# Crewed multirotor hoverbike: product brief

## Who it is for
- A university flight-control group that builds its own test craft. It needs a small electric multirotor that one person straddles and flies, to study control and fault handling with a rider aboard.
- Two craft a year. The group alters and repairs them between runs.

## Flight
- One rider of 80 kg.
- Hover for 5 minutes on no more than 34 kW, with a fifth of the charge left.
- Thrust of at least 1.5 times take-off weight, late in the flight too.
- Empty mass 70 kg.
- The rider steers without taking either hand off its grip.

## Safety
- Loss of any one rotor, battery or control line still allows a hover and a landing.
- One button within reach cuts all drive power on the ground. No single broken lead may do so in flight.
- Fixed barriers keep the seated rider from the rotors and bear a hand's push of 100 N.
- Below 60 V DC when fully charged, so that the group may work on it without high-voltage training.
- Touchdown at 0.5 m/s without damage.

## Place of use
- A dry hall with a flat floor.
- The test cage allows 3.5 m by 2.8 m for the craft, turning blades included.
- Saddle no higher than 500 mm, so that the rider gets on unaided.

## Upkeep and data
- Any motor, propeller, motor controller or battery can be changed with hand tools, without cutting or drilling the frame.
- Each drive's current and temperature can be read in flight.

## Maker
- A small welding and sheet-metal shop.
- No moulds or press dies; one welding jig is acceptable.

## Design

## What has to be lifted

The brief allows 70 kg empty and 80 kg of rider. My estimate is higher: batteries 24 kg, motors 11.6, frame 20 and cables 8 already make 64 kg, and the whole comes to about 86. I size everything for 166 kg, or 1,628 N. The other load cases are one rotor at full thrust (230 N), 800 N on the saddle, a hand on the guards, and touchdown.

## Rotors and rider in a 3.5 by 2.8 m cage

1. **Eight coaxial pairs of 762 mm propellers.** Their discs cover 8 × π × 0.381² = 3.65 m². The ideal hover power is 1,628^1.5 / √(2 × 1.225 × 3.65) = 22 kW, so 34 kW leaves room for losses.
   - Four larger pairs outboard of the 875 mm wide body could be 962 mm across at most. That is 2.91 m² and 12 % more power, about 38 kW.
   - Four 1.4 m pairs at the ends would need 1,628 / 8 × 0.041 × 1,400 / 762 = 15 N m from each motor in hover, against 4.2 here. That calls for much heavier motors or gearboxes.
   - Eight single rotors give 8 × 230 = 1,840 N, about 1.2 times the weight even with 10 kg of drives and cables saved, and a failed one leaves its place without lift.

2. **The rider sits between two girders, below the upper arms.** A saddle above the rotors would have to clear arms that reach 650 mm. Between the girders its top is at 439 mm.

3. **Each pair faces inward between two tiers of tube.** Two rotors stand at the nose and three along each side, in each tier. Side neighbours are 830 mm apart, which leaves 68 mm between discs. The two of a pair turn opposite ways, and eight turn each way.

## The frame

4. **Mainly one tube section: 40 × 25 × 2 mm box in 6061-T6, with the 40 mm side upright in rails and arms.** An upper arm is weakest at its 16 mm lead hole inboard of the rail: 79 N m / 1,680 mm³ = 47 MPa under one rotor's full thrust. The middle cross tube also takes moment from the upper arms through slanted braces. I estimate 79 MPa there. A rail has up to 97 at its lead hole behind the nose post: 230 N × 705 mm / 1,680 mm³. About 110 is allowed beside a weld, so a load test must confirm both. Fatigue at the welds and lead holes is still to be worked out, as that test doesn't show it.

5. **Carbon rods of 6 mm tie the arm tips together** against twisting and fore-and-aft shaking. They are glued into printed plugs that also close the tubes.

6. **Rigid skids of 25 × 2 mm round tube.** They have no springs, which saves mass but leaves little to absorb a hard landing.

## Drives without gears

7. **Direct-drive outrunners, rated at 5.5 N m and 9 N m peak.** Hover asks 1,628 / 16 × 0.041 = 4.2 N m, and full thrust, 377 N from a pair, about 7.7. The 0.041 N m per newton is an estimate; at 0.05 hover takes 5.1. One of each motor's two 6901 bearings takes the 230 N along the shaft, about a sixth of its static rating.

8. **The motor sits on a welded 70 × 50 × 3 mm seat.** Its four M4 lie on a 35 mm circle and the tube is 25 wide. Two screws therefore go through the tube in sleeves, and two pass beside it.

## Power that survives a fault

9. **Fourteen cells in series.** They charge to 58.8 V; fifteen would reach 63 V and break the limit.

10. **Four packs of 18 Ah.** They hold 4 × 51.8 × 18 = 3.73 kWh at nominal voltage. Under load they sag to about 49.4 V, so a hover at 33.6 kW takes 170 A from each, and four fifths of the charge last 14.4 / 170 × 60 = 5.1 minutes. Any three packs can hold the hover at about 235 A each.

11. **Each pack has its own 500 A fuse and contactor.** The flight computer closes a contactor with a pulse, and an auxiliary contact then holds it. A broken coil lead drops one pack only. The guarded stop button has four contacts and opens all four.

12. **Sand-filled ceramic fuses that break 20 kA.** The packs could drive an estimated 14 kA into a short, more than plastic vehicle fuses can interrupt.

13. **Four CAN buses, each serving one rotor in each of four pairs.** If one fails, four whole pairs and four single rotors remain: 4 × 377 + 4 × 230 = 2,428 N before trim, or 2,388 if peak torque holds each single one to 220. The controllers report current, their own temperature and the motor's on the same buses. Each motor has a thermistor in its windings for this, as a controller in the girder stays cool while a motor out on its arm overheats.

## Hands, knees and blades

14. **Mesh closes the girders behind the nose posts, and perforated aluminium guards cover the inboard halves of the side rotors between the front and middle arms.** Solid sheet would block the rotors' air; the guards are 58 % open. They lie 47 mm above the blades. I estimate that inflow and a 100 N hand bend them 20 mm at most.

15. **Thumb sticks stand just inboard of the tops of two fixed grips.** The left one commands climb and yaw, the right one pitch and roll.

## What the shop makes

At two craft a year, shapes come from cutting, bending and printing.

- **Frame tubes:** sawn, drilled in a jig and TIG welded. Most ends are square; braces are mitred, and struts and foot bar are notched. Closed hollows get 3 mm vents.
- **Skids:** bent twice, then milled level where they meet the rails.
- **Sheet parts:** mostly 5052-H32, laser-cut and bent where needed. Battery boxes are welded from a flat floor and angles with one bend each.
- **Tip plugs, console, stick boxes and avionics tray:** PA12 printed from powder, which gives bosses and angled sockets without moulds.
- **Mesh:** polyester, laser-cut so that its edges fuse.
- **Handlebar clamps:** milled 6061-T6.
- **Bus bars:** copper, 6 mm thick, laser-cut and tapped.
- **Bought:** motors, propellers, controllers, packs, contactors, fuses, switches, sticks, flight computer, carbon rods and fasteners.

## Cable runs

- Each motor's three leads run unbroken inside its tube to the controller in the girder. The thermistor's thin pair lies in the groove between them.
- Two 50 mm² ties join left and right through a tube behind the saddle.
- The avionics cables have enough slack to lower the tray 100 mm with every plug in.

## Order of assembly

1. Weld the frame from the skids up.
2. Fit bushes, rivet nuts and sleeves, and lay a draw cord for each motor's leads.
3. Fit controllers, power panels, inner mesh and battery boxes; hang the outer mesh by its top screws.
4. Rivet the guards; glue plugs and rods.
5. Fit saddle, avionics, console and handlebars.
6. Fit the drives, draw in their leads and plug them into the controllers; close the outer mesh.
7. Load the packs last.

For service the outer mesh unscrews with the drives in place. An old motor's leads pull a cord behind them for the new ones.

## Check against the brief

- **80 kg rider:** to be proved by a load test.
- **5 minutes at 34 kW:** to be tested. Estimate 5.1 minutes at 33.6 kW; if the propellers need 0.05 N m per newton, 4.2 minutes at most at 41 kW, which misses both. With the further guards 34 kW is likely missed in any case, as 1.3 kg more already takes hover there: 33.6 × (167.3 / 166)^1.5. Four fifths of the charge last 5 minutes at 173 A from each pack, or about 34.2 kW. That lifts 168 kg (166 × (34.2 / 33.6)^(2/3)), so guards, runners and the guards' drag may add only 2 kg together. Beyond that the craft needs larger packs, whose own mass counts too. Will the group allow more than 34 kW for them, or a shorter hover? Guards as dense as the present ones may cost more than those 2 kg in drag alone, so a pair must first be measured with its guards on.
- **Thrust 1.5 times weight:** to be tested; estimate 1.85, about 5 % less in level trim. With poor propellers the current cap leaves about 1.58 (1.85 × 0.95 × 0.9). Neither figure is shown for late in the flight, when the same current gives less power: thrust at a fifth of the charge must be worked out from the packs' voltage under load, and the packs or propellers changed if it falls below 1.5.
- **Empty mass 70 kg:** missed, at about 86 kg before the further guards and the skid runners. Will the group accept this? No cheap change saves 16 kg.
- **Hands on the grips:** to be tried with riders; each thumb reaches about 60 mm inboard to its stick.
- **One rotor, battery or control line lost:** to be tested. The centre of mass lies about 62 mm behind the rotors' middle, so a rear pair hovers at 222 N and its surviving rotor gives 230. That margin is thin, and gone if a lone rotor also needs 0.041 N m per newton: the 9 N m peak then stops it at 220 N. After such a loss the computer moves 50 N from that rear pair to the one across, and 50 N back between the front pairs, which keeps the balance and leaves the survivor 172 N. A middle pair hovers at 210 N and sheds 38 N likewise; a failed bus leaves one rotor in both. How long a motor bears 172 N must be tested, as that takes about 7.1 N m against 5.5 rated. Each stick also hangs on one cable; if that breaks, the computer lands the craft alone.
- **Stop button and single leads:** to be tested by pulling each lead; the circuit is laid out for it.
- **Barriers:** between the front and middle arms, to be tested, but missed from below. Ahead of the front arms, missed: nothing covers the nose rotors or the front halves of the first side rotors. The guards also end at the arm tips, 925 mm from the middle, where a leaning rider may still reach the blades. Behind the middle arms the rear halves of the middle rotors lie open as well, less than 500 mm from the saddle. The lower rotors are also open from below, to a hand or foot that reaches under the rail at 320 mm. Guards for 100 N must shut all these off too and reach past the blade tips at 1,261 mm, and must unscrew where they cover a drive; their mass and drag will likely use up the 0.4 kW that hover has in hand.
- **Below 60 V:** met, 58.8 V.
- **Touchdown at 0.5 m/s:** missed without runners. The skids are estimated to yield between 0.44 and 0.7 m/s, so the computer slows the descent to 0.3 near the floor, which spares them in normal landings only. Foam runners under the skids must absorb the 21 J of 0.5 m/s (½ × 166 × 0.5²), and 1.6 J more for each millimetre they give if the lift is already off (1,628 N × 0.001 m); their foam and thickness are to be worked out from the force that the frame bears, and they may be 61 mm thick at most to keep the saddle within 500.
- **Dry hall:** met; the craft is not sealed against rain.
- **Cage:** met, 3,182 × 2,522 mm over the blade tips. The further guards may stand out 139 mm beyond them on each side, (2,800 − 2,522) / 2.
- **Saddle height:** met, 439 mm, and 500 at most with the runners. Getting on unaided is to be tried: the way in is from the tail, over cross tubes 400 mm high, through a 320 mm gap between the battery boxes and over a cable duct 425 mm high, both raised further by the runners.
- **Changing parts:** met; a new motor's leads must be cut and fitted with plugs.
- **Drive data:** met. Each controller reports its current, its own temperature and that of its motor's windings in flight.
- **Two a year, no moulds or dies:** met. Besides the welding jig the shop needs drilling jigs, and a plain former for the saddle's leather.

A second weak spot is peak current. At full thrust with poor propellers a pack would give up to 589 A through its 500 A fuse, and one blown fuse would overload the other packs. The computer therefore caps each at 500 A, for about a tenth less thrust. That is still the fuse's full rating, so how long it bears this must be confirmed with the supplier.

Still missing from the model that follows:

- **Holding up release:** guards, skid runners, the sums on fatigue and on thrust late in the flight, and the group's answers on mass, hover power and hover time.

design.py (build123d, millimetres) builds the pieces and their assembly, and ends with product, the parts list, where each made piece names the folder of its shop programs. Its other words: bodies: what moves as one, the first standing still; joins: how the copies of a body hold; joints: a tree, each at 0 in the pose drawn; cables: drawn only; order: each copy with the way it comes from, and how far; show: about six seconds of the product at work; carries: the load of its use; yearly: how many are made in a year; spec: the ratings, loads, sizes and flows of such a product; drives: what moves each axis; tools: tool points with their payload; balances: it walks, flies, swims or balances. Part 1 of 4:

FILE: design.py
"""Crewed multirotor hoverbike: two tube girders, eight coaxial rotor pairs, a saddle ahead of two battery boxes.
The nose points to -x; side -1 is the rider's left."""
import math
from collections import defaultdict

from build123d import *


# ---------------------------------------------------------------- frame
TUBE_H, TUBE_W, CORNER = 40, 25, 2
WALL, BAR_WALL = 2, 3  # frame tube; foot bar and handlebars
GIRDER_Y = 425
LOWER_Z, UPPER_Z = 340, 590  # rail centres; the arms lie on top of the rails
NOSE_X, TAIL_X, NOSE_POST_X = -1320, 1165, -830
FIRST_ARM_X, ARM_PITCH = -515, 830
ARM_ROOT_Y, ARM_TIP_Y = 240, 925
BRACE_TOP_Y, BRACE_LEAN = 259, 25
BEAM_Y = 50  # saddle beams
BEARER_PITCH = 100  # under the battery boxes
DUCT_X, DUCT_END_Y, DUCT_BUSH = 126, 320, (2, 12)  # shields the two ties behind the saddle; wall and depth of its bushes
SKID_D, SKID_BEND, SKID_RISE = 25, 180, 45
SKID_CORNER_X, STRUT_X = (-455, 835), (-303, 572)
FOOT_BAR_D, FOOT_BAR_X = 22, -332
NOTCH_EAR = 5  # a notched tube ends this far short of the other's axis
VENT = 3  # lets the air out of welded hollows

SIDES, TIERS = (-1, 1), (LOWER_Z, UPPER_Z)
ARM_X = [FIRST_ARM_X + k * ARM_PITCH for k in range(3)]
MID_Z = (LOWER_Z + UPPER_Z) / 2
BAY_LOW, BAY_HIGH = LOWER_Z + TUBE_H / 2, UPPER_Z - TUBE_H / 2
CROSS_TOP, RAIL_TOP = BAY_LOW + TUBE_H, UPPER_Z + TUBE_H / 2
INNER_Y, OUTER_Y = GIRDER_Y - TUBE_W / 2, GIRDER_Y + TUBE_W / 2
SKID_TOP = LOWER_Z - TUBE_H / 2

# ---------------------------------------------------------------- stays and tip plugs
STAY_D, STAY_HOLE = 6, 6.2
NOSE_STAY = (10, 6)  # from the rail's end, above its centre
SIDE_STAY = (12, -7)  # from the arm's end, above its centre
SLANT_STAY_FROM, SLANT_STAY_TO = (23, -5), (20, 3)  # the same, where it leaves the rail and meets the arm
SLANT_STAY_IN = (22, 14)  # glued lengths
PLUG_HEAD, PLUG_DEEP, PLUG_PLAY, PLUG_GRIP = 3, 22, 0.25, 0.08

# ---------------------------------------------------------------- drives
MOTOR_INSET = 45
MOTOR_D, MOTOR_H, MOTOR_BASE_H, MOTOR_BAND = 90, 48, 13, (14, 39)
STATOR_D, STATOR_STACK, SLOTS, POLES, AIR_GAP = 81, 25, 36, 42, 0.4
COIL_END, COIL_ROOM = 2.5, 1  # beyond the stack; from there to the bell's spokes
RATED_TORQUE, PEAK_TORQUE, PEAK_RPM = 5.5, 9, 5700  # N m at the propeller, direct drive
SHAFT_D, BEARING_D, BEARING_W, BEARING_Z, BEARING_TUBE = 12, 24, 6, (4, 32), 30  # 6901 bearings
MOTOR_CIRCLE, MOTOR_THREAD = 35, 10.5  # four M4
HUB_D, HUB_H, HUB_PILOT, HUB_CIRCLE, HUB_THREAD = 36, 10, 10, 24, 8  # pilot and four M4
# A seat is welded to the tube's flanks in four runs of 20 from its ends, which leaves the middle 30 free for the heads of the motor screws.
SEAT, SEAT_CORNER, SEAT_T, SEAT_HOLE = (70, 50), 10, 3, 12  # along and across the tube; the hole takes the jig's mandrel
MOTOR_SLEEVE_WALL = 1.5
CLAMP_L, CLAMP_T = 80, 3  # clamps each propeller to its motor
LEAD_OUTLET, LEAD_HOLE_AT, LEAD_SLANT = 30, 55, 20  # on the motor's diagonal; inboard of its axis; through the bush
LEAD_SWING = 5.5  # at a bush the lead bends this far past the tube's middle
PHASE_D, LEAD_STRAIGHT = 9, (105, 225)  # from and to where, inboard of the motor, the lead runs along the tube's middle
NOSE_LEAD_X, ARM_LEAD_Y = -570, 385  # where the leads leave the rails and the upper arms
# 30 x 10.5 inch blade: radius, chord, angle, thickness
BLADE = [(26, 26, 0, 7), (44, 29, 3, 7), (80, 52, 18, 7), (125, 68, 18, 6), (190, 62, 12.6, 5), (255, 51, 9.5, 4),
         (315, 38, 7.7, 3), (358, 25, 6.8, 2), (381, 9, 6.4, 1)]
BLADE_ANGLES = (20, 65, 110, 155)

# ---------------------------------------------------------------- sheet, mesh and small holes
SHEET, BEND_R, PANEL_CORNER, MESH, MESH_EDGE = 2, 2, 3, 1, 11
RIVET_D, RIVET_HOLE, RIVET_PASS = 4, 4.1, 4.6  # the wider hole is in sheets that span several welded tubes
RIVET_NUT_HOLE, RIVET_NUT_HEAD, RIVET_NUT_L, RIVET_NUT_THREAD = 6, (9, 1), 10, 4.5  # M4, flat head
M3_HOLE, M4_HOLE, M5_HOLE, TAPPING_PILOT = 3.4, 4.5, 5.5, 2.3
CLINCH_HOLE = {3: 4.2, 4: 5.4}
BUSH_HOLE, BUSH_BORE, BUSH_RIM, BUSH_BARB, BUSH_L = 16, 13, (19, 1.5), 0.4, 6  # snap bushes guard the cables
SLEEVE_D, SLEEVE_WALL, SLEEVE_HOLE = 8, 1, 8.1  # keeps a bolt from crushing the tube
FRONT_FIXING_X, REAR_FIXING_X = (NOSE_POST_X, -660, -465, -270, -75, 130, 280), (370, 570, 770, 970, 1120)
INNER_NOSE_RIVET_X, INNER_MID_RIVET_X = (-805, -660, -545), FRONT_FIXING_X[2:5]
MID_POST_FIXING_Z = (460, 550)
LEAD_WINDOW = (60, 460, 545)  # in the inner mesh: half length, bottom, top
MESH_SCREW_L = 12
MESH_TAB, MESH_TAB_X = 26, FRONT_FIXING_X[1]  # black plates on the rails, behind the nose post
MESH_SLIT = 6  # under the front cross tube, so that the outer mesh comes off with drives and stays in place
TIE_STRAP, TIE_LIFT, LOOM_PITCH = (3.6, 1), 4.5, 6  # cable ties on adhesive mounts
CABLE_TIES = {"Small cable tie": (13, 4.4, 4.4), "Loom cable tie": (19, LOOM_PITCH, 4 * LOOM_PITCH), "Wide cable tie": (19, 24.4, 10.4)}  # mount; loop wide, high
FORE_LOOM_TIE_X, AFT_LOOM_TIE_X, BEARER_TIE_Y = (-360, -170), (500, 650, 800, 950), (280, 340)
BRACE_TIE_Z, BEAM_TIE_X, STICK_RUN_Z = (455, 540), (-420, -280), 370
GUARD_T, GUARD_PLAY = 1.5, 1  # the rim stands clear of the stay
GUARD_RIVET_X, GUARD_RIVET_Y = (-330, -122, 86), (490, 600, 710, 820)
GUARD_FLANGE_Y, GUARD_FLANGE_H, GUARD_NOTCH, GUARD_FLAP = (450, 835), 32, 20, 15

# ---------------------------------------------------------------- speed controllers and bus bars
ESC_L, ESC_W, ESC_H, ESC_SCREWS, ESC_SEAT, ESC_PORT, ESC_SIGNAL, ESC_NOSE = 90, 40, 17, 70, 12, 13, 6, 4
CARRIER_L, CARRIER_H, CARRIER_WEB, CARRIER_RIVETS, CARRIER_ESC = 160, 100, -7, (65, 3.5), (32, 74)
CARRIERS = [(-700, -1, 1), (-700, 1, 1), (520, 1, -1), (950, 1, 1)]  # per rotor pair: x, stands or hangs, way of the power end
PANEL_X, PANEL_RIVETS_LOW, PANEL_RIVETS_HIGH = (-25, 300), (0, 110), (0, 140, 270)
STANDOFF_L, STANDOFF_FLATS, STANDOFF_INSET = 20, 7, 12
BAR_W, BAR_T, BAR_EDGE, BAR_FIXING_X = 20, 6, 9, (90, 150, 235)
BAR_Z, BAR_FEED = {"plus": 480, "minus": 435}, {"plus": 55, "minus": 35}  # the packs' leads arrive so far from the box's middle
BAR_LEGS = {"plus": [(36, 72), (186, 206)], "minus": [(50, 70)]}  # from x, to x
BRANCH_Z = {"plus": (502, 517, 532, 547), "minus": (387, 403, 419, 435)}  # one row for every two controllers
BRANCH_X, MINUS_X = {-1: 44, 1: 196}, 60  # screws of the fuses toward nose and tail, and of the minus wires
BRANCH_FUSE, BRANCH_FUSE_PITCH, FUSE, FUSE_PITCH = (18, 12, 12), 30, (21, 32, 13), 51  # ceramic bodies on the centres of MIDI and MEGA fuses
TIE_X, TIE_Z = {"plus": DUCT_X + 7, "minus": DUCT_X - 7}, {"plus": 505, "minus": 415}  # where the ties leave the panel
LUG_T, LUG_L, LUG_D = 1.2, 24, 7
PACK_LUG = (6.4, 2.5, 13.5, 26)  # hole, palm, barrel, length
TIE_LUG_DROP, TIE_LUG_BARREL = 20, (12.4, 16)  # an angled lug reaches past the bar and through the panel
PANEL_HOLE, PANEL_TIP_HOLE, PANEL_SIGNAL = 14, 7, (88, 457.5)
POST_HOLE_Z = (420, 448, 476, 504, 532)

# ---------------------------------------------------------------- battery boxes
BOX_X, BOX_Y = 223, 280
BOX_L, BOX_W, BOX_H = 148, 240, 288
BOX_FLOOR_RIVETS, BOX_LIP, BOX_LIP_RIVETS = (-85, 35), (120, 22), 40
LID_FLANGE, LID_SCREW_DROP, LID_PLAY = 24, 15, 0.3
LID_SCREW_X = {1: 55, -1: 35}  # outboard and inboard: the lid fits one way only
PACK, PAD = (67, 158, 245), 5
PACK_FUSE_X, PACK_MINUS_X, PACK_POST_Y, PACK_POST, PACK_DATA, PACK_CHARGE = -13, 15, 46, (14, 8), (17, 10), (17, -10)  # on its top
DIVIDER_H, DIVIDER_FLANGE, DIVIDER_FIXING_Z, DIVIDER_PLAY = PACK[2] - 1, 26, (50, 195), 0.3
COIL_HOLE = (103.5, 80)  # in both long walls: the front one passes the thin cables, the rear one vents the box
CONTACTOR_D, CONTACTOR_H, TERMINAL_H, TERMINAL_PITCH, CONTACTOR_FEET, CONTACTOR_FOOT_T = 58, 58, 66, 27, 68, 4  # EV200 size
COIL_SOCKET_Y, FLOOR_STUD_L = 24.5, 12
HOLD_DOWN, HOLD_DOWN_Y, HOLD_DOWN_SQUEEZE = (130, 25), -69, 8

BEARER_X = [BOX_X + k * BEARER_PITCH / 2 for k in SIDES]
PACK_Y = -BOX_W / 2 + SHEET + PAD + PACK[1] / 2
PACK_TOP = SHEET + PAD + PACK[2]
DIVIDER_Y = PACK_Y + PACK[1] / 2 + PAD
CONTACTOR_X, CONTACTOR_Y = BAR_FEED["plus"] - TIE_LUG_DROP, (DIVIDER_Y + BOX_W / 2) / 2

# ---------------------------------------------------------------- saddle, console and avionics
SADDLE_PLAN, SADDLE_CORNER = [(-270, 55), (-130, 75), (-20, 125), (93, 125)], 40
PAN_T, CUSHION_H, CUSHION_EDGE, COVER_T = 3, 35, 12, 1
SADDLE_BOLT_X, STUD_D, STUD_L, STUD_HOLE = (-60, 55), 5, 50, 5.8
CONSOLE_X, CONSOLE, CONSOLE_EAR, CONSOLE_WALL, SWITCH_HOLE = -388, (190, 125, 62), 14, 4, 22.3
DISPLAY_X, KEY_X, STOP_X = -67, -20, 42  # from the console's middle
STOP_GUARD, STOP_GUARD_WALL = (64, 90, 32), 5  # 25 clear of the head, and lower than the head when it is pressed
DISPLAY_BEZEL, DISPLAY_BODY, DISPLAY_SCREWS = (40, 94, 3), (34, 70, 24), 84
TRAY_X, TRAY, TRAY_WALL, TRAY_EAR = 30, (240, 170, 78), 3, (95, 93, 4)
TRAY_WINDOW_Z, TRAY_SIDE_WINDOW, TRAY_FRONT_WINDOW = 335, (118, 54, 22), (84, 22)
FRONT_LOOP_Z, SIDE_LOOP = 268, (48, 314)  # forward, height; the cables are so slack that the tray can be let down 100 with every plug in place
BOARD_AT, BOARD, BOARD_SCREWS, BOSS_H = (94, 0), (100, 150, 1.6), (90, 140), 9
CHANNEL_Y, LOGIC_Y = (-62, -48, 48, 62), (20, 34)  # on the board: one row for each contactor, and for each 5 V supply
BOARD_SOCKETS = {"converter": (20, 8), "battery": (20, -10), "key": (-8, -10), "precharge": (-24, -24), "signals": (43.5, 24),
                 **{("stop", k): (-8, y) for k, y in enumerate(CHANNEL_Y)}, **{("coil", k): (6, y) for k, y in enumerate(CHANNEL_Y)},
                 **{("logic", k): (24, y) for k, y in enumerate(LOGIC_Y)}}
COMPUTER_AT, COMPUTER, DAMPER = (-38, 0), (88, 52, 16), (14, 8)
RANGEFINDER_AT, RANGEFINDER, RANGEFINDER_WINDOW = (25, 0), (26, 40, 14), (16, 30)
BACKUP_AT, BACKUP, STRAP = (-30, -57), (105, 34, 24), (16, 1.5)
CONVERTER_AT, CONVERTER, CONVERTER_SCREWS = (-42, 56), (60, 40, 18), 72
RECEIVER_AT, RECEIVER = (24, 56), (26, 44, 12)

TRAY_Z = BAY_LOW - SHEET - TRAY[2]
TRAY_FLOOR = TRAY_Z + TRAY_WALL

# ---------------------------------------------------------------- handlebars and sticks
BAR_D, HANDLEBAR_SWEEP, HANDLEBAR_L, HANDLEBAR_IN = 22, 41, 185, 30
HANDLEBAR_ROOT = (-562, 262)
GRIP_FORE, GRIP_IN, GRIP_L = 19, 14, 145
CLAMP_PLAN = [(18.5, 0), (-28, 0), (-60, 37), (-60, 50), (-22, 105), (18.5, 105)]  # from the arm's inner end
CLAMP_Z, CLAMP_CHAMFER, CLAMP_PLAY, CLAMP_BOLT_Y, CLAMP_PIN = (-18, 26), 2, 0.3, (62, 84), 15
CLAMP_BORE, CLAMP_MOUTH = 22.2, 23.5  # the handlebar is bonded in, and bolted across
STICK_CABLE_HOLE = (30, 8)
STICK_BOX_AT, STICK_BOX_TILT, STICK_BOX, STICK_WALL = (-782, 47, 782), 15, (40, 50, 60), 2.5
STICK_SOCKET, STICK_BRIDGE, STICK_SCREWS = (29, 24, 18), 20, 36
STICK_FLANGE, STICK_BODY, STICK_PIVOT, STICK_ROD, STICK_SWING = (44, 3), (34, 24), -8, 4, 20
CAMERA_Y, CAMERA, CAMERA_AT = -378, (24, 59, 41), (-45, 0, 108)

UP, DOWN = Vector(0, 0, 1), Vector(0, 0, -1)
BASE = (Align.CENTER, Align.CENTER, Align.MIN)
HANGING = (Align.CENTER, Align.CENTER, Align.MAX)


def sin(degrees):
    return math.sin(math.radians(degrees))


def cos(degrees):
    return math.cos(math.radians(degrees))


def tan(degrees):
    return math.tan(math.radians(degrees))


def facing(at, way, x_way=None):
    """The place at a point, with its z along way."""
    return Location(Plane(origin=at, x_dir=x_way, z_dir=way))


def on_side(point, side):
    x, y, z = point
    return Vector(x, side * y, z)


def drill(holes):
    """Cuts (point on the face, way in, diameter, depth) out of the part that is being built."""
    for d, depth in sorted({hole[2:] for hole in holes}):
        with Locations(*[facing(at, way) for at, way, *size in holes if size == [d, depth]]):
            Cylinder(d / 2, depth, align=BASE, mode=Mode.SUBTRACT)


def folded(*points, thick=SHEET, radius=BEND_R):
    """The section of a bent sheet whose middle runs through the points."""
    with BuildSketch() as section:
        with BuildLine():
            FilletPolyline(*points, radius=radius + thick / 2)
        trace(line_width=thick)
    return section.sketch


# ================================================================ box tube; each lies along its own x
def box_tube(start, end, holes, wide=TUBE_W, high=TUBE_H):
    with BuildPart() as tube:
        with BuildSketch(Plane.YZ.offset(start)):
            RectangleRounded(wide, high, CORNER)
            Rectangle(wide - 2 * WALL, high - 2 * WALL, mode=Mode.SUBTRACT)
        extrude(amount=end - start)
        drill(holes)
    return tube.part


def side_hole(x, face, d, z=0, wide=TUBE_W):
    return (x, face * wide / 2, z), (0, -face, 0), d, WALL + 1


def top_hole(x, face, d, y=0, high=TUBE_H):
    return (x, y, face * high / 2), (0, 0, -face), d, WALL + 1


def slant_hole(at, way):
    """Drilled through a jig bush that is shaped to the face."""
    return tuple(at - way * 6), tuple(way), STAY_HOLE, 16


def motor_holes(x, up):
    """Two of a motor's four screws go right through the tube, in sleeves."""
    return [top_hole(x + k * MOTOR_CIRCLE / 2, face, d) for k in SIDES for face, d in ((up, M4_HOLE), (-up, SLEEVE_HOLE))]


def motor_up(tier):
    return 1 if tier == LOWER_Z else -1


def lead_face(station):
    """The arm's face that the motor lead enters: +1 the front."""
    return -1 if station == 1 else 1


def slant_stay(side, tier=0):
    """Where the slanted stay leaves the rail and meets the first arm, and its way."""
    start = Vector(NOSE_X + SLANT_STAY_FROM[0], side * OUTER_Y, tier + SLANT_STAY_FROM[1])
    end = Vector(ARM_X[0] - TUBE_W / 2, side * (ARM_TIP_Y - SLANT_STAY_TO[0]), tier + TUBE_H + SLANT_STAY_TO[1])
    return start, end, (end - start).normalized()


def rail_holes(side, tier):
    up, motor_x = motor_up(tier), NOSE_X + MOTOR_INSET
    start, _, way = slant_stay(side)
    panel = PANEL_RIVETS_LOW if up > 0 else PANEL_RIVETS_HIGH
    holes = motor_holes(motor_x, up) + [side_hole(NOSE_X + NOSE_STAY[0], face, STAY_HOLE, NOSE_STAY[1]) for face in SIDES]
    holes += [slant_hole(start - Vector(0, side * GIRDER_Y, 0), -way)]
    holes += [side_hole(motor_x + LEAD_HOLE_AT, -side, BUSH_HOLE), top_hole(NOSE_LEAD_X, up, BUSH_HOLE)]
    holes += [side_hole(x, side, RIVET_NUT_HOLE) for x in FRONT_FIXING_X + REAR_FIXING_X]
    holes += [side_hole(x, -side, RIVET_HOLE) for x in INNER_NOSE_RIVET_X + INNER_MID_RIVET_X + REAR_FIXING_X + panel]
    holes += [top_hole(x + k * CARRIER_RIVETS[0], up, RIVET_HOLE, side * CARRIER_RIVETS[1]) for x, stands, _ in CARRIERS if stands == up for k in SIDES]
    if tier == UPPER_Z:
        holes += [top_hole(x, 1, RIVET_HOLE) for x in (*GUARD_RIVET_X, BOX_X - BOX_LIP_RIVETS, BOX_X + BOX_LIP_RIVETS)]
    return holes


def tip_holes(station, side, up):
    """An arm's own x is the craft's y, and its own +y faces the nose."""
    motor_y = ARM_TIP_Y - MOTOR_INSET
    holes = motor_holes(side * motor_y, up) + [side_hole(side * (motor_y - LEAD_HOLE_AT), lead_face(station), BUSH_HOLE)]
    holes += [side_hole(side * (ARM_TIP_Y - SIDE_STAY[0]), face, STAY_HOLE, SIDE_STAY[1]) for face in (SIDES if station else (-1,))]
    if station == 0:
        _, end, way = slant_stay(side)
        holes += [slant_hole(Vector(end.Y, TUBE_W / 2, SLANT_STAY_TO[1]), Vector(way.Y, -way.X, way.Z))]
    return holes


def cross_holes(station):
    return [hole for side in SIDES for hole in tip_holes(station, side, 1) + [side_hole(side * GIRDER_Y, lead_face(station), BUSH_HOLE)]]


def arm_holes(station, side):
    holes = tip_holes(station, side, -1) + [top_hole(side * ARM_LEAD_Y, -1, BUSH_HOLE)]
    if station < 2:
        holes += [side_hole(side * y, -lead_face(station), RIVET_HOLE) for y in GUARD_RIVET_Y]
    if station == 0:
        holes += [side_hole(side * (ARM_ROOT_Y + y), face, d) for y in CLAMP_BOLT_Y for face, d in ((1, M5_HOLE), (-1, SLEEVE_HOLE))]
    return holes


def rail(side, tier):
    return NOSE_X, TAIL_X, rail_holes(side, tier), TUBE_W, TUBE_H


def cross_tube(station):
    return -ARM_TIP_Y, ARM_TIP_Y, cross_holes(station), TUBE_W, TUBE_H


def arm(station, side):
    return *sorted((side * ARM_ROOT_Y, side * ARM_TIP_Y)), arm_holes(station, side), TUBE_W, TUBE_H


def square_post(fixing_z, cable_z=()):
    holes = [side_hole(z - CROSS_TOP, 1, RIVET_NUT_HOLE) for z in fixing_z]
    holes += [top_hole(z - CROSS_TOP, face, BUSH_HOLE, high=TUBE_W) for z in cable_z for face in SIDES]
    return 0, BAY_HIGH - CROSS_TOP, holes, TUBE_W, TUBE_W


CONSOLE_SCREW_X = [CONSOLE_X + k * (CONSOLE[0] + CONSOLE_EAR) / 2 for k in SIDES]
TUBES = {  # start, end, holes, width, height
    "Lower rail left": rail(-1, LOWER_Z), "Lower rail right": rail(1, LOWER_Z),
    "Upper rail left": rail(-1, UPPER_Z), "Upper rail right": rail(1, UPPER_Z),
    "Front cross tube": cross_tube(0), "Middle cross tube": cross_tube(1), "Rear cross tube": cross_tube(2),
    "Front arm left": arm(0, -1), "Middle arm left": arm(1, -1), "Rear arm left": arm(2, -1),
    "Front arm right": arm(0, 1), "Middle arm right": arm(1, 1), "Rear arm right": arm(2, 1),
    "Nose post": (0, BAY_HIGH - BAY_LOW, [side_hole(MID_Z - BAY_LOW, 1, RIVET_NUT_HOLE)], TUBE_W, TUBE_H),
    "Middle post": square_post(MID_POST_FIXING_Z, POST_HOLE_Z), "Tail post": square_post([MID_Z]),
    "Nose tie": (-INNER_Y, INNER_Y, [top_hole(0, -1, VENT)], TUBE_W, TUBE_H),
    "Saddle beam": (ARM_X[0] + TUBE_W / 2, ARM_X[1] - TUBE_W / 2,
                    [top_hole(x, face, d) for x in SADDLE_BOLT_X for face, d in ((1, STUD_HOLE), (-1, SLEEVE_HOLE))]
                    + [top_hole(x, 1, RIVET_NUT_HOLE) for x in CONSOLE_SCREW_X], TUBE_W, TUBE_H),
    "Tie duct": (-DUCT_END_Y, DUCT_END_Y, [], TUBE_W, TUBE_H),
    "Bearer": (-INNER_Y, INNER_Y, [top_hole(side * (BOX_Y + y), 1, RIVET_HOLE, high=TUBE_W) for side in SIDES for y in BOX_FLOOR_RIVETS], TUBE_W, TUBE_W),
}


def make_tube(name):
    return box_tube(*TUBES[name])


BRACE_L = (RAIL_TOP - CROSS_TOP) / cos(BRACE_LEAN)
BRACE_HOLES = [side_hole(0, 1, VENT)]


def make_brace():
    with BuildPart() as brace:
        add(box_tube(-BRACE_L, BRACE_L, BRACE_HOLES, high=TUBE_W))
        for end in SIDES:
            split(bisect_by=Plane((end * BRACE_L / 2, 0, 0), z_dir=(end * cos(BRACE_LEAN), -end * sin(BRACE_LEAN), 0)), keep=Keep.BOTTOM)
    return brace.part


# ================================================================ skids
SKID_LEG = (SKID_TOP - SKID_D / 2) / sin(SKID_RISE) + SKID_D * 0.6  # before its end is cut level
SKID_SETBACK = SKID_BEND * tan(SKID_RISE / 2)
SKID_FLAT = (SKID_CORNER_X[0] + SKID_SETBACK, SKID_CORNER_X[1] - SKID_SETBACK)
SKID_HOLES = [((x, 0, SKID_D / 2), (0, 0, -1), VENT, WALL + 1) for x in STRUT_X]  # into the struts
STRUT_L = SKID_TOP - SKID_D / 2
STRUT_HOLES = [((STRUT_L / 2, 0, SKID_D / 2), (0, 0, -1), VENT, WALL + 1)]
FOOT_BAR_HOLES = [((0, 0, -FOOT_BAR_D / 2), (0, 0, 1), VENT, BAR_WALL + 1)]


def ring(plane, d, wall=WALL):
    with BuildSketch(plane) as section:
        Circle(d / 2)
        Circle(d / 2 - wall, mode=Mode.SUBTRACT)
    return section.sketch


def make_skid():
    with BuildPart() as skid:
        extrude(ring(Plane.YZ.offset(SKID_FLAT[0]), SKID_D), amount=SKID_FLAT[1] - SKID_FLAT[0])
        for x, way in zip(SKID_FLAT, SIDES):
            section, centre = ring(Plane.YZ.offset(x), SKID_D), Axis((x, 0, SKID_BEND), (0, -way, 0))
            revolve(section, centre, SKID_RISE)
            extrude(section.rotate(centre, SKID_RISE), amount=SKID_LEG - SKID_SETBACK, dir=(way * cos(SKID_RISE), 0, sin(SKID_RISE)))
        split(bisect_by=Plane.XY.offset(STRUT_L), keep=Keep.BOTTOM)
        drill(SKID_HOLES)
    return skid.part


def notched_tube(d, wall, start, end, notches, holes):
    with BuildPart() as tube:
        extrude(ring(Plane.YZ.offset(start), d, wall), amount=end - start)
        with Locations(*[(x, 0, 0) for x in notches]):
            Cylinder(SKID_D / 2, 2 * d, mode=Mode.SUBTRACT)
        drill(holes)
    return tube.part


FOOT_BAR_END = GIRDER_Y - 2 * NOTCH_EAR + 2


def make_strut():
    return notched_tube(SKID_D, WALL, NOTCH_EAR, STRUT_L, [0], STRUT_HOLES)


def make_foot_bar():
    return notched_tube(FOOT_BAR_D, BAR_WALL, -FOOT_BAR_END, FOOT_BAR_END, [-GIRDER_Y, GIRDER_Y], FOOT_BAR_HOLES)


# ================================================================ tip plugs and stays
def tip_plug(out, bores, side=1):
    """A plug that closes a tube's end toward out, with sockets (point, way, length) in which stays are glued."""
    end = Plane((0, 0, 0), x_dir=UP, z_dir=out)
    with BuildPart() as plug:
        with BuildSketch(end):
            RectangleRounded(TUBE_H, TUBE_W, CORNER)
        extrude(amount=PLUG_HEAD)
        chamfer(plug.faces().sort_by(Axis((0, 0, 0), out))[-1].edges(), 1)
        with BuildSketch(end):
            RectangleRounded(TUBE_H - 2 * (WALL + PLUG_PLAY), TUBE_W - 2 * (WALL + PLUG_PLAY), 1.5)
        extrude(amount=-PLUG_DEEP)
        chamfer(plug.faces().sort_by(Axis((0, 0, 0), out))[0].edges(), 0.8)
        drill([(tuple(at), tuple(way), STAY_HOLE, length) for at, way, length in bores])
        if side < 0:
            mirror(about=Plane.XZ, mode=Mode.REPLACE)
    return plug.part


def make_nose_plug(side):
    start, _, way = slant_stay(1)
    return tip_plug((-1, 0, 0), [((NOSE_STAY[0], -TUBE_W, NOSE_STAY[1]), (0, 1, 0), 2 * TUBE_W),
                                 (start - Vector(NOSE_X, GIRDER_Y, 0) + way * 10, -way, 60)], side)


def make_corner_plug(side):
    _, end, way = slant_stay(1)
    return tip_plug((0, 1, 0), [((TUBE_W / 2, -SIDE_STAY[0], SIDE_STAY[1]), (-1, 0, 0), TUBE_W - 2 * WALL),
                                (end - Vector(ARM_X[0], ARM_TIP_Y, TUBE_H) - way * 5, way, SLANT_STAY_IN[1] + 5.5)], side)


def make_side_plug():
    return tip_plug((0, 1, 0), [((TUBE_W, -SIDE_STAY[0], SIDE_STAY[1]), (-1, 0, 0), 2 * TUBE_W)])


def make_end_plug():
    """Its ribs are 1 wider when free, and fold over in the tube; they are drawn as fitted."""
    with BuildPart() as plug:
        with BuildSketch():
            RectangleRounded(TUBE_H, TUBE_W, CORNER)
        extrude(amount=PLUG_HEAD)
        chamfer(plug.faces().sort_by(Axis.Z)[-1].edges(), 1)
        Box(TUBE_H - 2 * WALL - 2, TUBE_W - 2 * WALL - 2, 13, align=HANGING)
        with BuildSketch(*[Plane.XY.offset(-z) for z in (4, 8, 12)]):
            RectangleRounded(TUBE_H - 2 * WALL + PLUG_GRIP, TUBE_W - 2 * WALL + PLUG_GRIP, 1)
        extrude(amount=1)
        Box(TUBE_H - 2 * WALL - 5, TUBE_W - 2 * WALL - 5, 13, align=HANGING, mode=Mode.SUBTRACT)
    return plug.part


def make_duct_bush():
    """Keeps the ties off the duct's cut edge."""
    wall, deep = DUCT_BUSH
    outside = TUBE_H - 2 * (WALL + PLUG_PLAY), TUBE_W - 2 * (WALL + PLUG_PLAY)
    with BuildPart() as bush:
        with BuildSketch():
            RectangleRounded(TUBE_H, TUBE_W, CORNER)
        extrude(amount=PLUG_HEAD)
        with BuildSketch():
            RectangleRounded(*outside, 1.5)
        extrude(amount=-deep)
        chamfer(bush.faces().sort_by(Axis.Z)[0].edges(), 0.8)
        with BuildSketch():
            RectangleRounded(*[size - 2 * wall for size in outside], 4)
        extrude(amount=deep, both=True, mode=Mode.SUBTRACT)
        fillet(bush.faces().sort_by(Axis.Z)[-1].inner_wires()[0].edges(), 2)
    return bush.part


NOSE_STAY_L = 2 * OUTER_Y
SIDE_STAY_L = 2 * ARM_PITCH + TUBE_W - 5
SLANT_STAY_L = round((slant_stay(1)[1] - slant_stay(1)[0]).length + sum(SLANT_STAY_IN))


def make_stay(length):
    with BuildPart() as stay:
        Cylinder(STAY_D / 2, length, align=HANGING)
        chamfer(stay.edges().filter_by(GeomType.CIRCLE), 0.5)
    return stay.part


# ================================================================ motor, its base on z = 0, and propeller
def bolted_plate(outline, thick, centre, circle):
    with BuildPart() as plate:
        with BuildSketch():
            add(outline)
            Circle(centre / 2, mode=Mode.SUBTRACT)
            with PolarLocations(circle / 2, 4):
                Circle(M4_HOLE / 2, mode=Mode.SUBTRACT)
        extrude(amount=thick)
    return plate.part


def make_motor_seat():
    return bolted_plate(RectangleRounded(*SEAT, SEAT_CORNER), SEAT_T, SEAT_HOLE, MOTOR_CIRCLE)


def make_clamp_plate():
    return bolted_plate(SlotOverall(CLAMP_L, HUB_D + 2), CLAMP_T, HUB_PILOT + 0.3, HUB_CIRCLE)


def make_motor_base():
    rim, tube, top = MOTOR_D / 2, BEARING_TUBE / 2, BEARING_Z[1] + BEARING_W
    seat, shoulder = BEARING_D / 2, BEARING_D / 2 - 1.5
    with BuildPart() as base:
        with BuildSketch(Plane.XZ):
            Polygon((seat, 0), (rim - 4, 0), (rim, 4), (rim, MOTOR_BASE_H), (rim - 2, MOTOR_BASE_H), (rim - 2, 5), (rim - 5, 2.5), (23, 2.5),
                    (23, 12), (tube, 12), (tube, top), (seat, top), (seat, BEARING_Z[1]), (shoulder, BEARING_Z[1]),
                    (shoulder, BEARING_Z[0] + BEARING_W), (seat, BEARING_Z[0] + BEARING_W), align=None)
        revolve(axis=Axis.Z)
        with Locations((0, 0, 7)), PolarLocations(rim, 8, 22.5):
            Box(10, 17, 5, mode=Mode.SUBTRACT)  # cooling windows
        with Locations((LEAD_OUTLET, LEAD_OUTLET, 0)):
            Cylinder(5, 9, align=BASE)  # outlet of the three phase leads
        with PolarLocations(MOTOR_CIRCLE / 2, 4):
            Cylinder(2, MOTOR_THREAD, align=BASE, mode=Mode.SUBTRACT)
    return base.part


def make_motor_stator():
    middle = sum(MOTOR_BAND) / 2
    with BuildPart() as stator:
        with Locations((0, 0, middle)):
            Cylinder(STATOR_D / 2, STATOR_STACK)
            Cylinder(STATOR_D / 2 - 1.5, STATOR_STACK + 2 * COIL_END)  # coil ends
            with PolarLocations(STATOR_D / 2 - 4, SLOTS):
                Box(12, 1.2, MOTOR_H, mode=Mode.SUBTRACT)
            Cylinder(STATOR_D / 2 - 14, MOTOR_H, mode=Mode.SUBTRACT)
            Cylinder(STATOR_D / 2 - 13, 4)  # web to the bearing tube
            Cylinder(BEARING_TUBE / 2, MOTOR_H, mode=Mode.SUBTRACT)
    return stator.part


def make_motor_bearing():
    with BuildPart() as bearing:
        Cylinder(BEARING_D / 2, BEARING_W, align=BASE)
        Cylinder(SHAFT_D / 2 + 0.02, BEARING_W, align=BASE, mode=Mode.SUBTRACT)
        with BuildSketch(Plane.XY, Plane.XY.offset(BEARING_W - 0.4)):  # shields
            Circle(BEARING_D / 2 - 1.6)
            Circle(SHAFT_D / 2 + 1.8, mode=Mode.SUBTRACT)
        extrude(amount=0.4, mode=Mode.SUBTRACT)
    return bearing.part


def make_motor_magnet_ring():
    face = STATOR_D / 2 + AIR_GAP
    with BuildPart() as ring:
        with BuildSketch(Plane.XY.offset(MOTOR_BAND[0])):
            Circle(MOTOR_D / 2)
            Circle(face + 2, mode=Mode.SUBTRACT)
            with PolarLocations(face + 1.25, POLES):
                Rectangle(2.5, 5)
        extrude(amount=MOTOR_BAND[1] - MOTOR_BAND[0])
    return ring.part


def make_motor_bell():
    rim, foot, shaft = MOTOR_D / 2, MOTOR_BAND[1], SHAFT_D / 2
    race = BEARING_Z[1] + BEARING_W + 0.05
    spokes = (sum(MOTOR_BAND) + STATOR_STACK) / 2 + COIL_END + COIL_ROOM
    with BuildPart() as bell:
        with BuildSketch(Plane.XZ):
            Polygon((0, 1), (shaft + 1.5, 1), (shaft + 1.5, BEARING_Z[0] - 0.05), (shaft, BEARING_Z[0] - 0.05), (shaft, race), (shaft + 1.5, race),
                    (shaft + 1.5, foot), (HUB_D / 2, foot), (HUB_D / 2, spokes), (rim - 3, spokes), (rim - 3, foot), (rim, foot), (rim, foot + 4),
                    (rim - 3, foot + 6), (HUB_D / 2, foot + 7), (HUB_D / 2, MOTOR_H), (HUB_PILOT / 2, MOTOR_H), (HUB_PILOT / 2, MOTOR_H + 6),
                    (HUB_PILOT / 2 - 1, MOTOR_H + 7), (0, MOTOR_H + 7), align=None)
        revolve(axis=Axis.Z)
        with BuildSketch(Plane.XY.offset(foot)):  # air windows between six spokes
            with PolarLocations(30, 6):
                RectangleRounded(16, 19, 5)
        extrude(amount=MOTOR_H - foot, mode=Mode.SUBTRACT)
        with Locations((0, 0, MOTOR_H)), PolarLocations(HUB_CIRCLE / 2, 4):
            Cylinder(2, HUB_THREAD, align=HANGING, mode=Mode.SUBTRACT)
    return bell.part


def blade_section(radius, chord, angle, thick):
    """A cambered foil; the leading edge lies toward +y and is the higher one."""
    plane = Plane((radius, 0, 0), x_dir=(0, cos(angle), sin(angle)), z_dir=(1, 0, 0))
    foil = [(1, 0.06), (0.75, 0.26), (0.5, 0.44), (0.27, 0.5), (0.1, 0.39), (0.025, 0.22)]
    camber = 0.1 * chord * sin(min(3 * angle, 30))
    back, face = ([((0.4 - u) * chord, way * t * thick + camber * (4 * u * (1 - u) - 0.7)) for u, t in foil] for way in (1, -1))
    with BuildSketch(plane) as section:
        with BuildLine():
            Spline(*back, (0.4 * chord, -0.7 * camber), *face[::-1])
            Line(face[0], back[0])
        make_face()
    return section.sketch.face()


def make_propeller(hand):
    """Lifts toward +z; hand +1 turns counter-clockwise seen from above."""
    with BuildPart() as propeller:
        blade = loft([blade_section(*row) for row in BLADE])
        add(blade.rotate(Axis.Z, 180))
        with BuildSketch():
            SlotOverall(CLAMP_L, HUB_D + 2)
        extrude(amount=HUB_H / 2, both=True)
        Hole(HUB_PILOT / 2 + 0.025)
        with PolarLocations(HUB_CIRCLE / 2, 4):
            Hole(2.15)
        if hand < 0:
            mirror(about=Plane.XZ, mode=Mode.REPLACE)
    return propeller.part


# ================================================================ mesh and guards; weave and perforation are drawn as plain sheet
def flat_panel(x0, x1, z0, z1, thick, holes, windows=()):
    """Lies in its own x, y, which are the craft's x, z. holes: (x, z, d); windows: (x0, x1, z0, z1)."""
    with BuildPart() as panel:
        with BuildSketch():
            with Locations(((x0 + x1) / 2, (z0 + z1) / 2)):
                RectangleRounded(x1 - x0, z1 - z0, PANEL_CORNER)
            for a, b, c, d in windows:
                with Locations(((a + b) / 2, (c + d) / 2)):
                    RectangleRounded(b - a, d - c, 2, mode=Mode.SUBTRACT)
            for x, z, d in holes:
                with Locations((x, z)):
                    Circle(d / 2, mode=Mode.SUBTRACT)
        extrude(amount=thick)
    return panel.part


def on_rails(xs):
    return [(x, z) for x in xs for z in TIERS]


def arm_window(x):
    return x - SEAT[1] / 2 - 2, x + SEAT[1] / 2 + 2, BAY_LOW - 2, CROSS_TOP + SEAT_T + 2


def lead_window(x):
    return x - LEAD_WINDOW[0], x + LEAD_WINDOW[0], *LEAD_WINDOW[1:]


ARM_FRONT, ARM_BACK = ([x + k * (TUBE_W / 2 + 3) for x in ARM_X] for k in SIDES)
MESHES = {  # face of the girder (+1 the outer), from x, to x, fixings, windows
    "Front side mesh": (1, NOSE_POST_X - TUBE_H / 2 + 2, ARM_FRONT[1], on_rails(FRONT_FIXING_X) + [(NOSE_POST_X, MID_Z)],
                        [arm_window(x) for x in ARM_X[:2]] + [(ARM_X[0] - MESH_SLIT / 2, ARM_X[0] + MESH_SLIT / 2, SKID_TOP, CROSS_TOP)]),
    "Rear side mesh": (1, ARM_FRONT[1] + 2, ARM_BACK[2], on_rails(REAR_FIXING_X) + [(ARM_X[1], z) for z in MID_POST_FIXING_Z] + [(ARM_X[2], MID_Z)],
                       [arm_window(x) for x in ARM_X[1:]]),
    "Nose inner mesh": (-1, NOSE_POST_X + 9, ARM_FRONT[0], on_rails(INNER_NOSE_RIVET_X), [lead_window(ARM_FRONT[0])]),
    "Middle inner mesh": (-1, ARM_BACK[0], PANEL_X[0] - 2, on_rails(INNER_MID_RIVET_X), []),
    "Rear inner mesh": (-1, ARM_BACK[1], ARM_FRONT[2] + 2, on_rails(REAR_FIXING_X), [lead_window(ARM_BACK[1]), lead_window(ARM_FRONT[2])]),
}


def make_mesh(name):
    """The outer meshes are screwed on, the inner ones riveted."""
    face, x0, x1, fixings, windows = MESHES[name]
    holes = [(x, z, M5_HOLE if face > 0 else RIVET_PASS) for x, z in fixings]
    return flat_panel(x0, x1, SKID_TOP + MESH_EDGE, RAIL_TOP - MESH_EDGE, MESH, holes, windows)


def make_mesh_tab():
    return flat_panel(-MESH_TAB / 2, MESH_TAB / 2, -MESH_TAB / 2, MESH_TAB / 2, SHEET, [(0, 0, M4_HOLE)])


GUARD_X = (ARM_X[0] + TUBE_W / 2, ARM_X[1] - TUBE_W / 2)


def make_rotor_guard(side):
    """A stiff perforated sheet over the side rotors, beside the rider's arms: riveted to the rail and both arms, with a rolled rim round the stay.
    The rotors draw their air through it; with a hand of 100 N on it as well, it bends 20 at most of the 47 to the blades. Its underside is z = 0."""
    front, back = GUARD_X[0] + GUARD_T + BEND_R, GUARD_X[1] - GUARD_T - BEND_R
    stay_y, top = ARM_TIP_Y - SIDE_STAY[0], TUBE_H / 2 + SIDE_STAY[1] + STAY_D / 2 + GUARD_PLAY + GUARD_T
    lip_x, notch_y = BOX_X - BOX_LIP[0] / 2 - 3, GUARD_FLANGE_Y[1] + 5
    with BuildPart() as guard:
        with BuildSketch():
            Polygon((front, INNER_Y), (lip_x, INNER_Y), (lip_x, OUTER_Y + 2), (back, OUTER_Y + 2), (back, notch_y), (back - GUARD_NOTCH, notch_y),
                    (back - GUARD_NOTCH, stay_y), (front + GUARD_NOTCH, stay_y), (front + GUARD_NOTCH, notch_y), (front, notch_y), align=None)
        extrude(amount=GUARD_T)
        left, right = GUARD_X[0] + GUARD_T / 2, GUARD_X[1] - GUARD_T / 2
        flanges = folded((left, GUARD_FLANGE_H), (left, GUARD_T / 2), (right, GUARD_T / 2), (right, GUARD_FLANGE_H), thick=GUARD_T)
        extrude(Plane.XZ.offset(-GUARD_FLANGE_Y[1]) * flanges, amount=GUARD_FLANGE_Y[1] - GUARD_FLANGE_Y[0], dir=(0, -1, 0))
        with BuildSketch(Plane.YZ.offset(front + GUARD_NOTCH)):
            with Locations((stay_y, top / 2)):
                Circle(top / 2)
                Circle(top / 2 - GUARD_T, mode=Mode.SUBTRACT)
                Rectangle(top, 2 * top, align=(Align.MAX, Align.CENTER), mode=Mode.SUBTRACT)
            with Locations((stay_y, top)):
                Rectangle(GUARD_FLAP, GUARD_T, align=Align.MAX)
        extrude(amount=back - front - 2 * GUARD_NOTCH)
        drill([((x, GIRDER_Y, 0), (0, 0, 1), RIVET_PASS, GUARD_T) for x in GUARD_RIVET_X]
              + [((x, y, TUBE_H / 2), (way, 0, 0), RIVET_PASS, GUARD_T) for x, way in zip(GUARD_X, (1, -1)) for y in GUARD_RIVET_Y])
        if side < 0:
            mirror(about=Plane.XZ, mode=Mode.REPLACE)
    return guard.part


# ================================================================ speed controllers and power distribution, inside the girders
def make_controller_carrier():
    """An angle that stands on a rail, z = 0, with +y outboard."""
    web = CARRIER_WEB - SHEET / 2
    with BuildPart() as carrier:
        extrude(Plane.YZ * folded((TUBE_W / 2 - 0.5, SHEET / 2), (web, SHEET / 2), (web, CARRIER_H)), amount=CARRIER_L / 2, both=True)
        fillet(carrier.edges().filter_by(Axis.Y).group_by(Axis.Z)[-1], 25)
        drill([((k * CARRIER_RIVETS[0], CARRIER_RIVETS[1], 0), (0, 0, 1), RIVET_HOLE, SHEET) for k in SIDES]
              + [((k * ESC_SCREWS / 2, CARRIER_WEB, z), (0, -1, 0), CLINCH_HOLE[3], SHEET) for k in SIDES for z in CARRIER_ESC])
    return carrier.part


def make_speed_controller():
    """Supply, phase and thermistor sockets at +x, bus sockets at -x. Its back lies on heat paste on the carrier, which spreads the heat into the rail."""
    with BuildPart() as controller:
        Box(ESC_L, ESC_W, ESC_H, align=BASE)
        fillet(controller.edges().filter_by(Axis.X), 2)
        with Locations((0, 0, ESC_SEAT)), GridLocations(4, 0, 15, 1):
            Box(2, ESC_W, ESC_H, align=BASE, mode=Mode.SUBTRACT)  # cooling fins, upright in the rotors' draught
        with BuildSketch(Plane.YZ.offset(ESC_L / 2)):
            with Locations((0, ESC_H / 2)):
                Circle(7.5)  # for three bullets
                with GridLocations(2 * ESC_PORT, 0, 2, 1):
                    Circle(4.5)
            with Locations((9, ESC_H - 2)):
                Rectangle(5, 3)  # for the motor's thermistor
        extrude(amount=ESC_NOSE)
        with BuildSketch(Plane.YZ.offset(-ESC_L / 2)):
            with Locations(*[(k * ESC_SIGNAL, ESC_H / 2) for k in SIDES]):
                Rectangle(9, 6)
        extrude(amount=-ESC_NOSE)
        with Locations((0, 0, ESC_H)), GridLocations(ESC_SCREWS, 0, 2, 1):
            CounterBoreHole(M3_HOLE / 2, 3.5, ESC_H - ESC_SEAT)
    return controller.part


STANDOFFS = [(x, z) for x in (PANEL_X[0] + STANDOFF_INSET, PANEL_X[1] - STANDOFF_INSET) for z in (BAY_LOW + STANDOFF_INSET - 1, BAY_HIGH - STANDOFF_INSET + 1)]
PANEL_RIVETS = [(x, LOWER_Z) for x in PANEL_RIVETS_LOW] + [(x, UPPER_Z) for x in PANEL_RIVETS_HIGH]


def feed_x(pole):
    return [BOX_X + k * BAR_FEED[pole] for k in SIDES]


TIE_POST_X = TIE_X["plus"] - TIE_LUG_DROP  # between the plus tie's fuse and its lug
TIE_FUSE_X = TIE_POST_X - FUSE_PITCH
STRIP_Z = sum(BRANCH_Z["plus"]) / 4
TERMINALS = {  # insulating blocks as high as the bars: from x, to x, from y, to y; thread, its inserts, and two M4 for fixing
    "Fuse terminal strip": ((-7, 19, -30, 30), 5, [(0, z - STRIP_Z) for z in BRANCH_Z["plus"]], [(12, -15), (12, 15)]),
    "Tie terminal": ((-10, 10, -10, 34), 6, [(0, 0)], [(0, 15), (0, 27)]),
}
TERMINAL_SPOTS = [("Fuse terminal strip", x + way * BRANCH_FUSE_PITCH, STRIP_Z, way) for way, x in BRANCH_X.items()]
TERMINAL_SPOTS += [("Tie terminal", TIE_POST_X, TIE_Z["plus"], 1)]
PANEL_FIXINGS = [(x, z) for x in BAR_FIXING_X for z in BAR_Z.values()]
PANEL_FIXINGS += [(x + way * u, z + way * v) for name, x, z, way in TERMINAL_SPOTS for u, v in TERMINALS[name][3]]

def make_power_panel():
    holes = [(*at, RIVET_PASS) for at in PANEL_RIVETS] + [(*at, M4_HOLE) for at in STANDOFFS + PANEL_FIXINGS]
    holes += [(*PANEL_SIGNAL, BUSH_HOLE), (TIE_FUSE_X, TIE_Z["plus"], PANEL_TIP_HOLE)]  # the second clears the tip of the fuse's screw
    for pole, z in BAR_Z.items():
        holes += [(x, z + TIE_LUG_DROP, PANEL_HOLE) for x in feed_x(pole)] + [(TIE_X[pole], TIE_Z[pole], BUSH_HOLE)]
    bearers = (BEARER_X[0] - TUBE_W, PANEL_X[1] + 10, SKID_TOP - 10, BAY_LOW + 2)
    return flat_panel(*PANEL_X, SKID_TOP + MESH_EDGE, RAIL_TOP - MESH_EDGE, SHEET, holes, [bearers])


def make_power_cover():
    return flat_panel(*PANEL_X, BAY_LOW + 2, BAY_HIGH - 2, SHEET, [(*at, M4_HOLE) for at in STANDOFFS])


def bar_holes(pole):
    """(x, y, thread): M5 for the controllers' branches, M6 for the tie and the packs' leads, M4 for the fixing screws."""
    columns, tie = (BRANCH_X.values(), (TIE_FUSE_X, TIE_Z[pole] - BAR_Z[pole])) if pole == "plus" else ([MINUS_X], (TIE_X[pole], 0))
    return ([(x, z - BAR_Z[pole], 5) for x in columns for z in BRANCH_Z[pole]] + [(*tie, 6)] + [(x, 0, 6) for x in feed_x(pole)]
            + [(x, 0, 4) for x in BAR_FIXING_X])


def make_bus_bar(pole):
    """The plus bar's legs point up, the minus bar's leg down."""
    start, way = BAR_LEGS[pole][0][0], 1 if pole == "plus" else -1
    reach = max(abs(z - BAR_Z[pole]) for z in BRANCH_Z[pole]) + BAR_EDGE
    with BuildPart() as bar:
        with BuildSketch() as outline:
            with Locations((start, 0)):
                Rectangle(feed_x(pole)[1] + BAR_EDGE - start, BAR_W, align=(Align.MIN, Align.CENTER))
            for x0, x1 in BAR_LEGS[pole]:
                with Locations(((x0 + x1) / 2, way * reach / 2)):
                    Rectangle(x1 - x0, reach)
            fillet(outline.vertices(), 3)
        extrude(amount=BAR_T)
        drill([((x, y, 0), (0, 0, 1), d, BAR_T) for x, y, d in bar_holes(pole)])
    return bar.part


def make_terminal(name):
    outline, size, inserts, fixings = TERMINALS[name]
    return flat_panel(*outline, BAR_T, [(*at, size) for at in inserts] + [(*at, 4) for at in fixings])


def make_branch_fuse():
    with BuildPart() as fuse:
        Box(BRANCH_FUSE_PITCH + 11, BRANCH_FUSE[1] - 1, LUG_T, align=BASE)
        Box(*BRANCH_FUSE, align=BASE)
        with GridLocations(BRANCH_FUSE_PITCH, 0, 2, 1):
            Hole(2.65)
    return fuse.part


def make_lug(hole=5.3, thick=LUG_T, barrel=LUG_D, length=LUG_L):
    with BuildPart() as lug:
        with BuildSketch():
            Circle(hole)
            Rectangle(length / 2 + 1, barrel - 1, align=(Align.MIN, Align.CENTER))
            Circle(hole / 2, mode=Mode.SUBTRACT)
        extrude(amount=thick)
        with Locations(facing((length / 2, 0, barrel / 2 + 0.1), (1, 0, 0))):
            Cylinder(barrel / 2, length / 2, align=BASE)
    return lug.part


def make_angled_lug():
    hole, thick = PACK_LUG[:2]
    with BuildPart() as lug:
        with BuildSketch():
            with Locations((TIE_LUG_DROP / 2, 0)):
                SlotCenterToCenter(TIE_LUG_DROP, 2 * hole)
            Circle(hole / 2, mode=Mode.SUBTRACT)
        extrude(amount=thick)
        with Locations((TIE_LUG_DROP, 0, 0)):
            Cylinder(TIE_LUG_BARREL[0] / 2, TIE_LUG_BARREL[1], align=HANGING)
    return lug.part


def make_standoff():
    with BuildPart() as standoff:
        Cylinder(0.59 * STANDOFF_FLATS, STANDOFF_L, align=BASE)
        chamfer(standoff.edges().filter_by(GeomType.CIRCLE), 0.08 * STANDOFF_FLATS)
        with BuildSketch():
            RegularPolygon(STANDOFF_FLATS / 2, 6, major_radius=False, rotation=30)
        extrude(amount=STANDOFF_L, mode=Mode.INTERSECT)
        Hole(2)
    return standoff.part


# ================================================================ battery box: origin under its middle, +y outboard
FEED_HOLES = [(k * BAR_FEED[pole], z + TIE_LUG_DROP - BAY_LOW) for pole, z in BAR_Z.items() for k in SIDES]
DIVIDER_FIXING_Y = DIVIDER_Y + DIVIDER_FLANGE - 9
LID_SCREW_Z = BOX_H - LID_SCREW_DROP


def make_box_wall(way):
    """One long and one short wall in one angle; way +1 has the outboard wall."""
    x, y = way * (BOX_L - SHEET) / 2, way * (BOX_W - SHEET) / 2
    long_wall = [(DIVIDER_FIXING_Y, z, M4_HOLE) for z in DIVIDER_FIXING_Z] + [(*COIL_HOLE, BUSH_HOLE)]
    short_wall = [(k * LID_SCREW_X[way], LID_SCREW_Z, M4_HOLE) for k in SIDES] + [(*at, BUSH_HOLE) for at in FEED_HOLES if way > 0]
    with BuildPart() as wall:
        extrude(Plane.XY.offset(SHEET) * folded((way * BOX_L / 2, y), (-x, y), (-x, -y + way * SHEET / 2)), amount=BOX_H - SHEET, dir=UP)
        drill([((-way * BOX_L / 2, u, z), (way, 0, 0), d, SHEET) for u, z, d in long_wall]
              + [((u, way * BOX_W / 2, z), (0, -way, 0), d, SHEET) for u, z, d in short_wall])
    return wall.part


FLOOR_RIVETS = [(x - BOX_X, y) for x in BEARER_X for y in BOX_FLOOR_RIVETS]
FOOT_REACH = CONTACTOR_FEET / 2 * cos(45)
FLOOR_STUDS = [(k * CONTACTOR_X + j * FOOT_REACH, CONTACTOR_Y + j * FOOT_REACH) for k in SIDES for j in SIDES]


def make_box_floor():
    holes = [(*at, RIVET_PASS) for at in FLOOR_RIVETS] + [(*at, STUD_D) for at in FLOOR_STUDS]
    return flat_panel(-BOX_L / 2, BOX_L / 2, -BOX_W / 2, BOX_W / 2, SHEET, holes)


def make_box_lip():
    """An angle on the outboard wall, y = 0, that lies on the upper rail, z = 0."""
    reach = OUTER_Y - 1 - BOX_Y - BOX_W / 2
    with BuildPart() as lip:
        extrude(Plane.YZ * folded((SHEET / 2, -BOX_LIP[1]), (SHEET / 2, SHEET / 2), (reach, SHEET / 2)), amount=BOX_LIP[0] / 2, both=True)
        fillet(lip.edges().filter_by(Axis.Z).group_by(Axis.Y)[-1], 4)
        drill([((k * BOX_LIP_RIVETS, GIRDER_Y - BOX_Y - BOX_W / 2, 0), (0, 0, 1), RIVET_PASS, SHEET) for k in SIDES])
    return lip.part


LID_HALF = BOX_W / 2 - SHEET - LID_PLAY


def make_box_lid():
    """Its top is z = 0."""
    y = LID_HALF - SHEET / 2
    with BuildPart() as lid:
        extrude(Plane.YZ * folded((-y, -LID_FLANGE), (-y, -SHEET / 2), (y, -SHEET / 2), (y, -LID_FLANGE)), amount=BOX_L / 2 - SHEET - 1, both=True)
        drill([((k * LID_SCREW_X[way], way * LID_HALF, -LID_SCREW_DROP), (0, -way, 0), CLINCH_HOLE[4], SHEET) for k in SIDES for way in SIDES])
    return lid.part


DIVIDER_HALF = BOX_L / 2 - SHEET - DIVIDER_PLAY


def make_divider():
    """Parts the packs from the contactors. Its face to the packs is y = 0."""
    x, foot = DIVIDER_HALF - SHEET / 2, SHEET + 3
    with BuildPart() as divider:
        extrude(Plane.XY.offset(foot) * folded((-x, DIVIDER_FLANGE), (-x, SHEET / 2), (x, SHEET / 2), (x, DIVIDER_FLANGE)), amount=DIVIDER_H, dir=UP)
        drill([((k * DIVIDER_HALF, DIVIDER_FIXING_Y - DIVIDER_Y, z), (-k, 0, 0), CLINCH_HOLE[4], SHEET) for k in SIDES for z in DIVIDER_FIXING_Z])
    return divider.part


def foam_pad(long, wide, thick):
    return flat_panel(-long / 2, long / 2, -wide / 2, wide / 2, thick, [])


def make_floor_pad():
    return foam_pad(BOX_L - 2 * SHEET - 1, PACK[1] - 1, PAD)


def make_side_pad():
    return foam_pad(PACK[1] - 6, PACK[2], PAD)


def make_end_pad():
    return foam_pad(2 * PACK[0] - 1, PACK[2], PAD)


def make_hold_down():
    return foam_pad(HOLD_DOWN[0], BOX_H - SHEET - PACK_TOP + HOLD_DOWN_SQUEEZE, HOLD_DOWN[1])


PACK_POSTS = [(PACK_FUSE_X, PACK_POST_Y - FUSE_PITCH), (PACK_FUSE_X, PACK_POST_Y), (PACK_MINUS_X, PACK_POST_Y)]  # plus, fuse's far end, minus
PACK_POST_TOP, TERMINAL_THREAD = PACK[2] + PACK_POST[1], 12
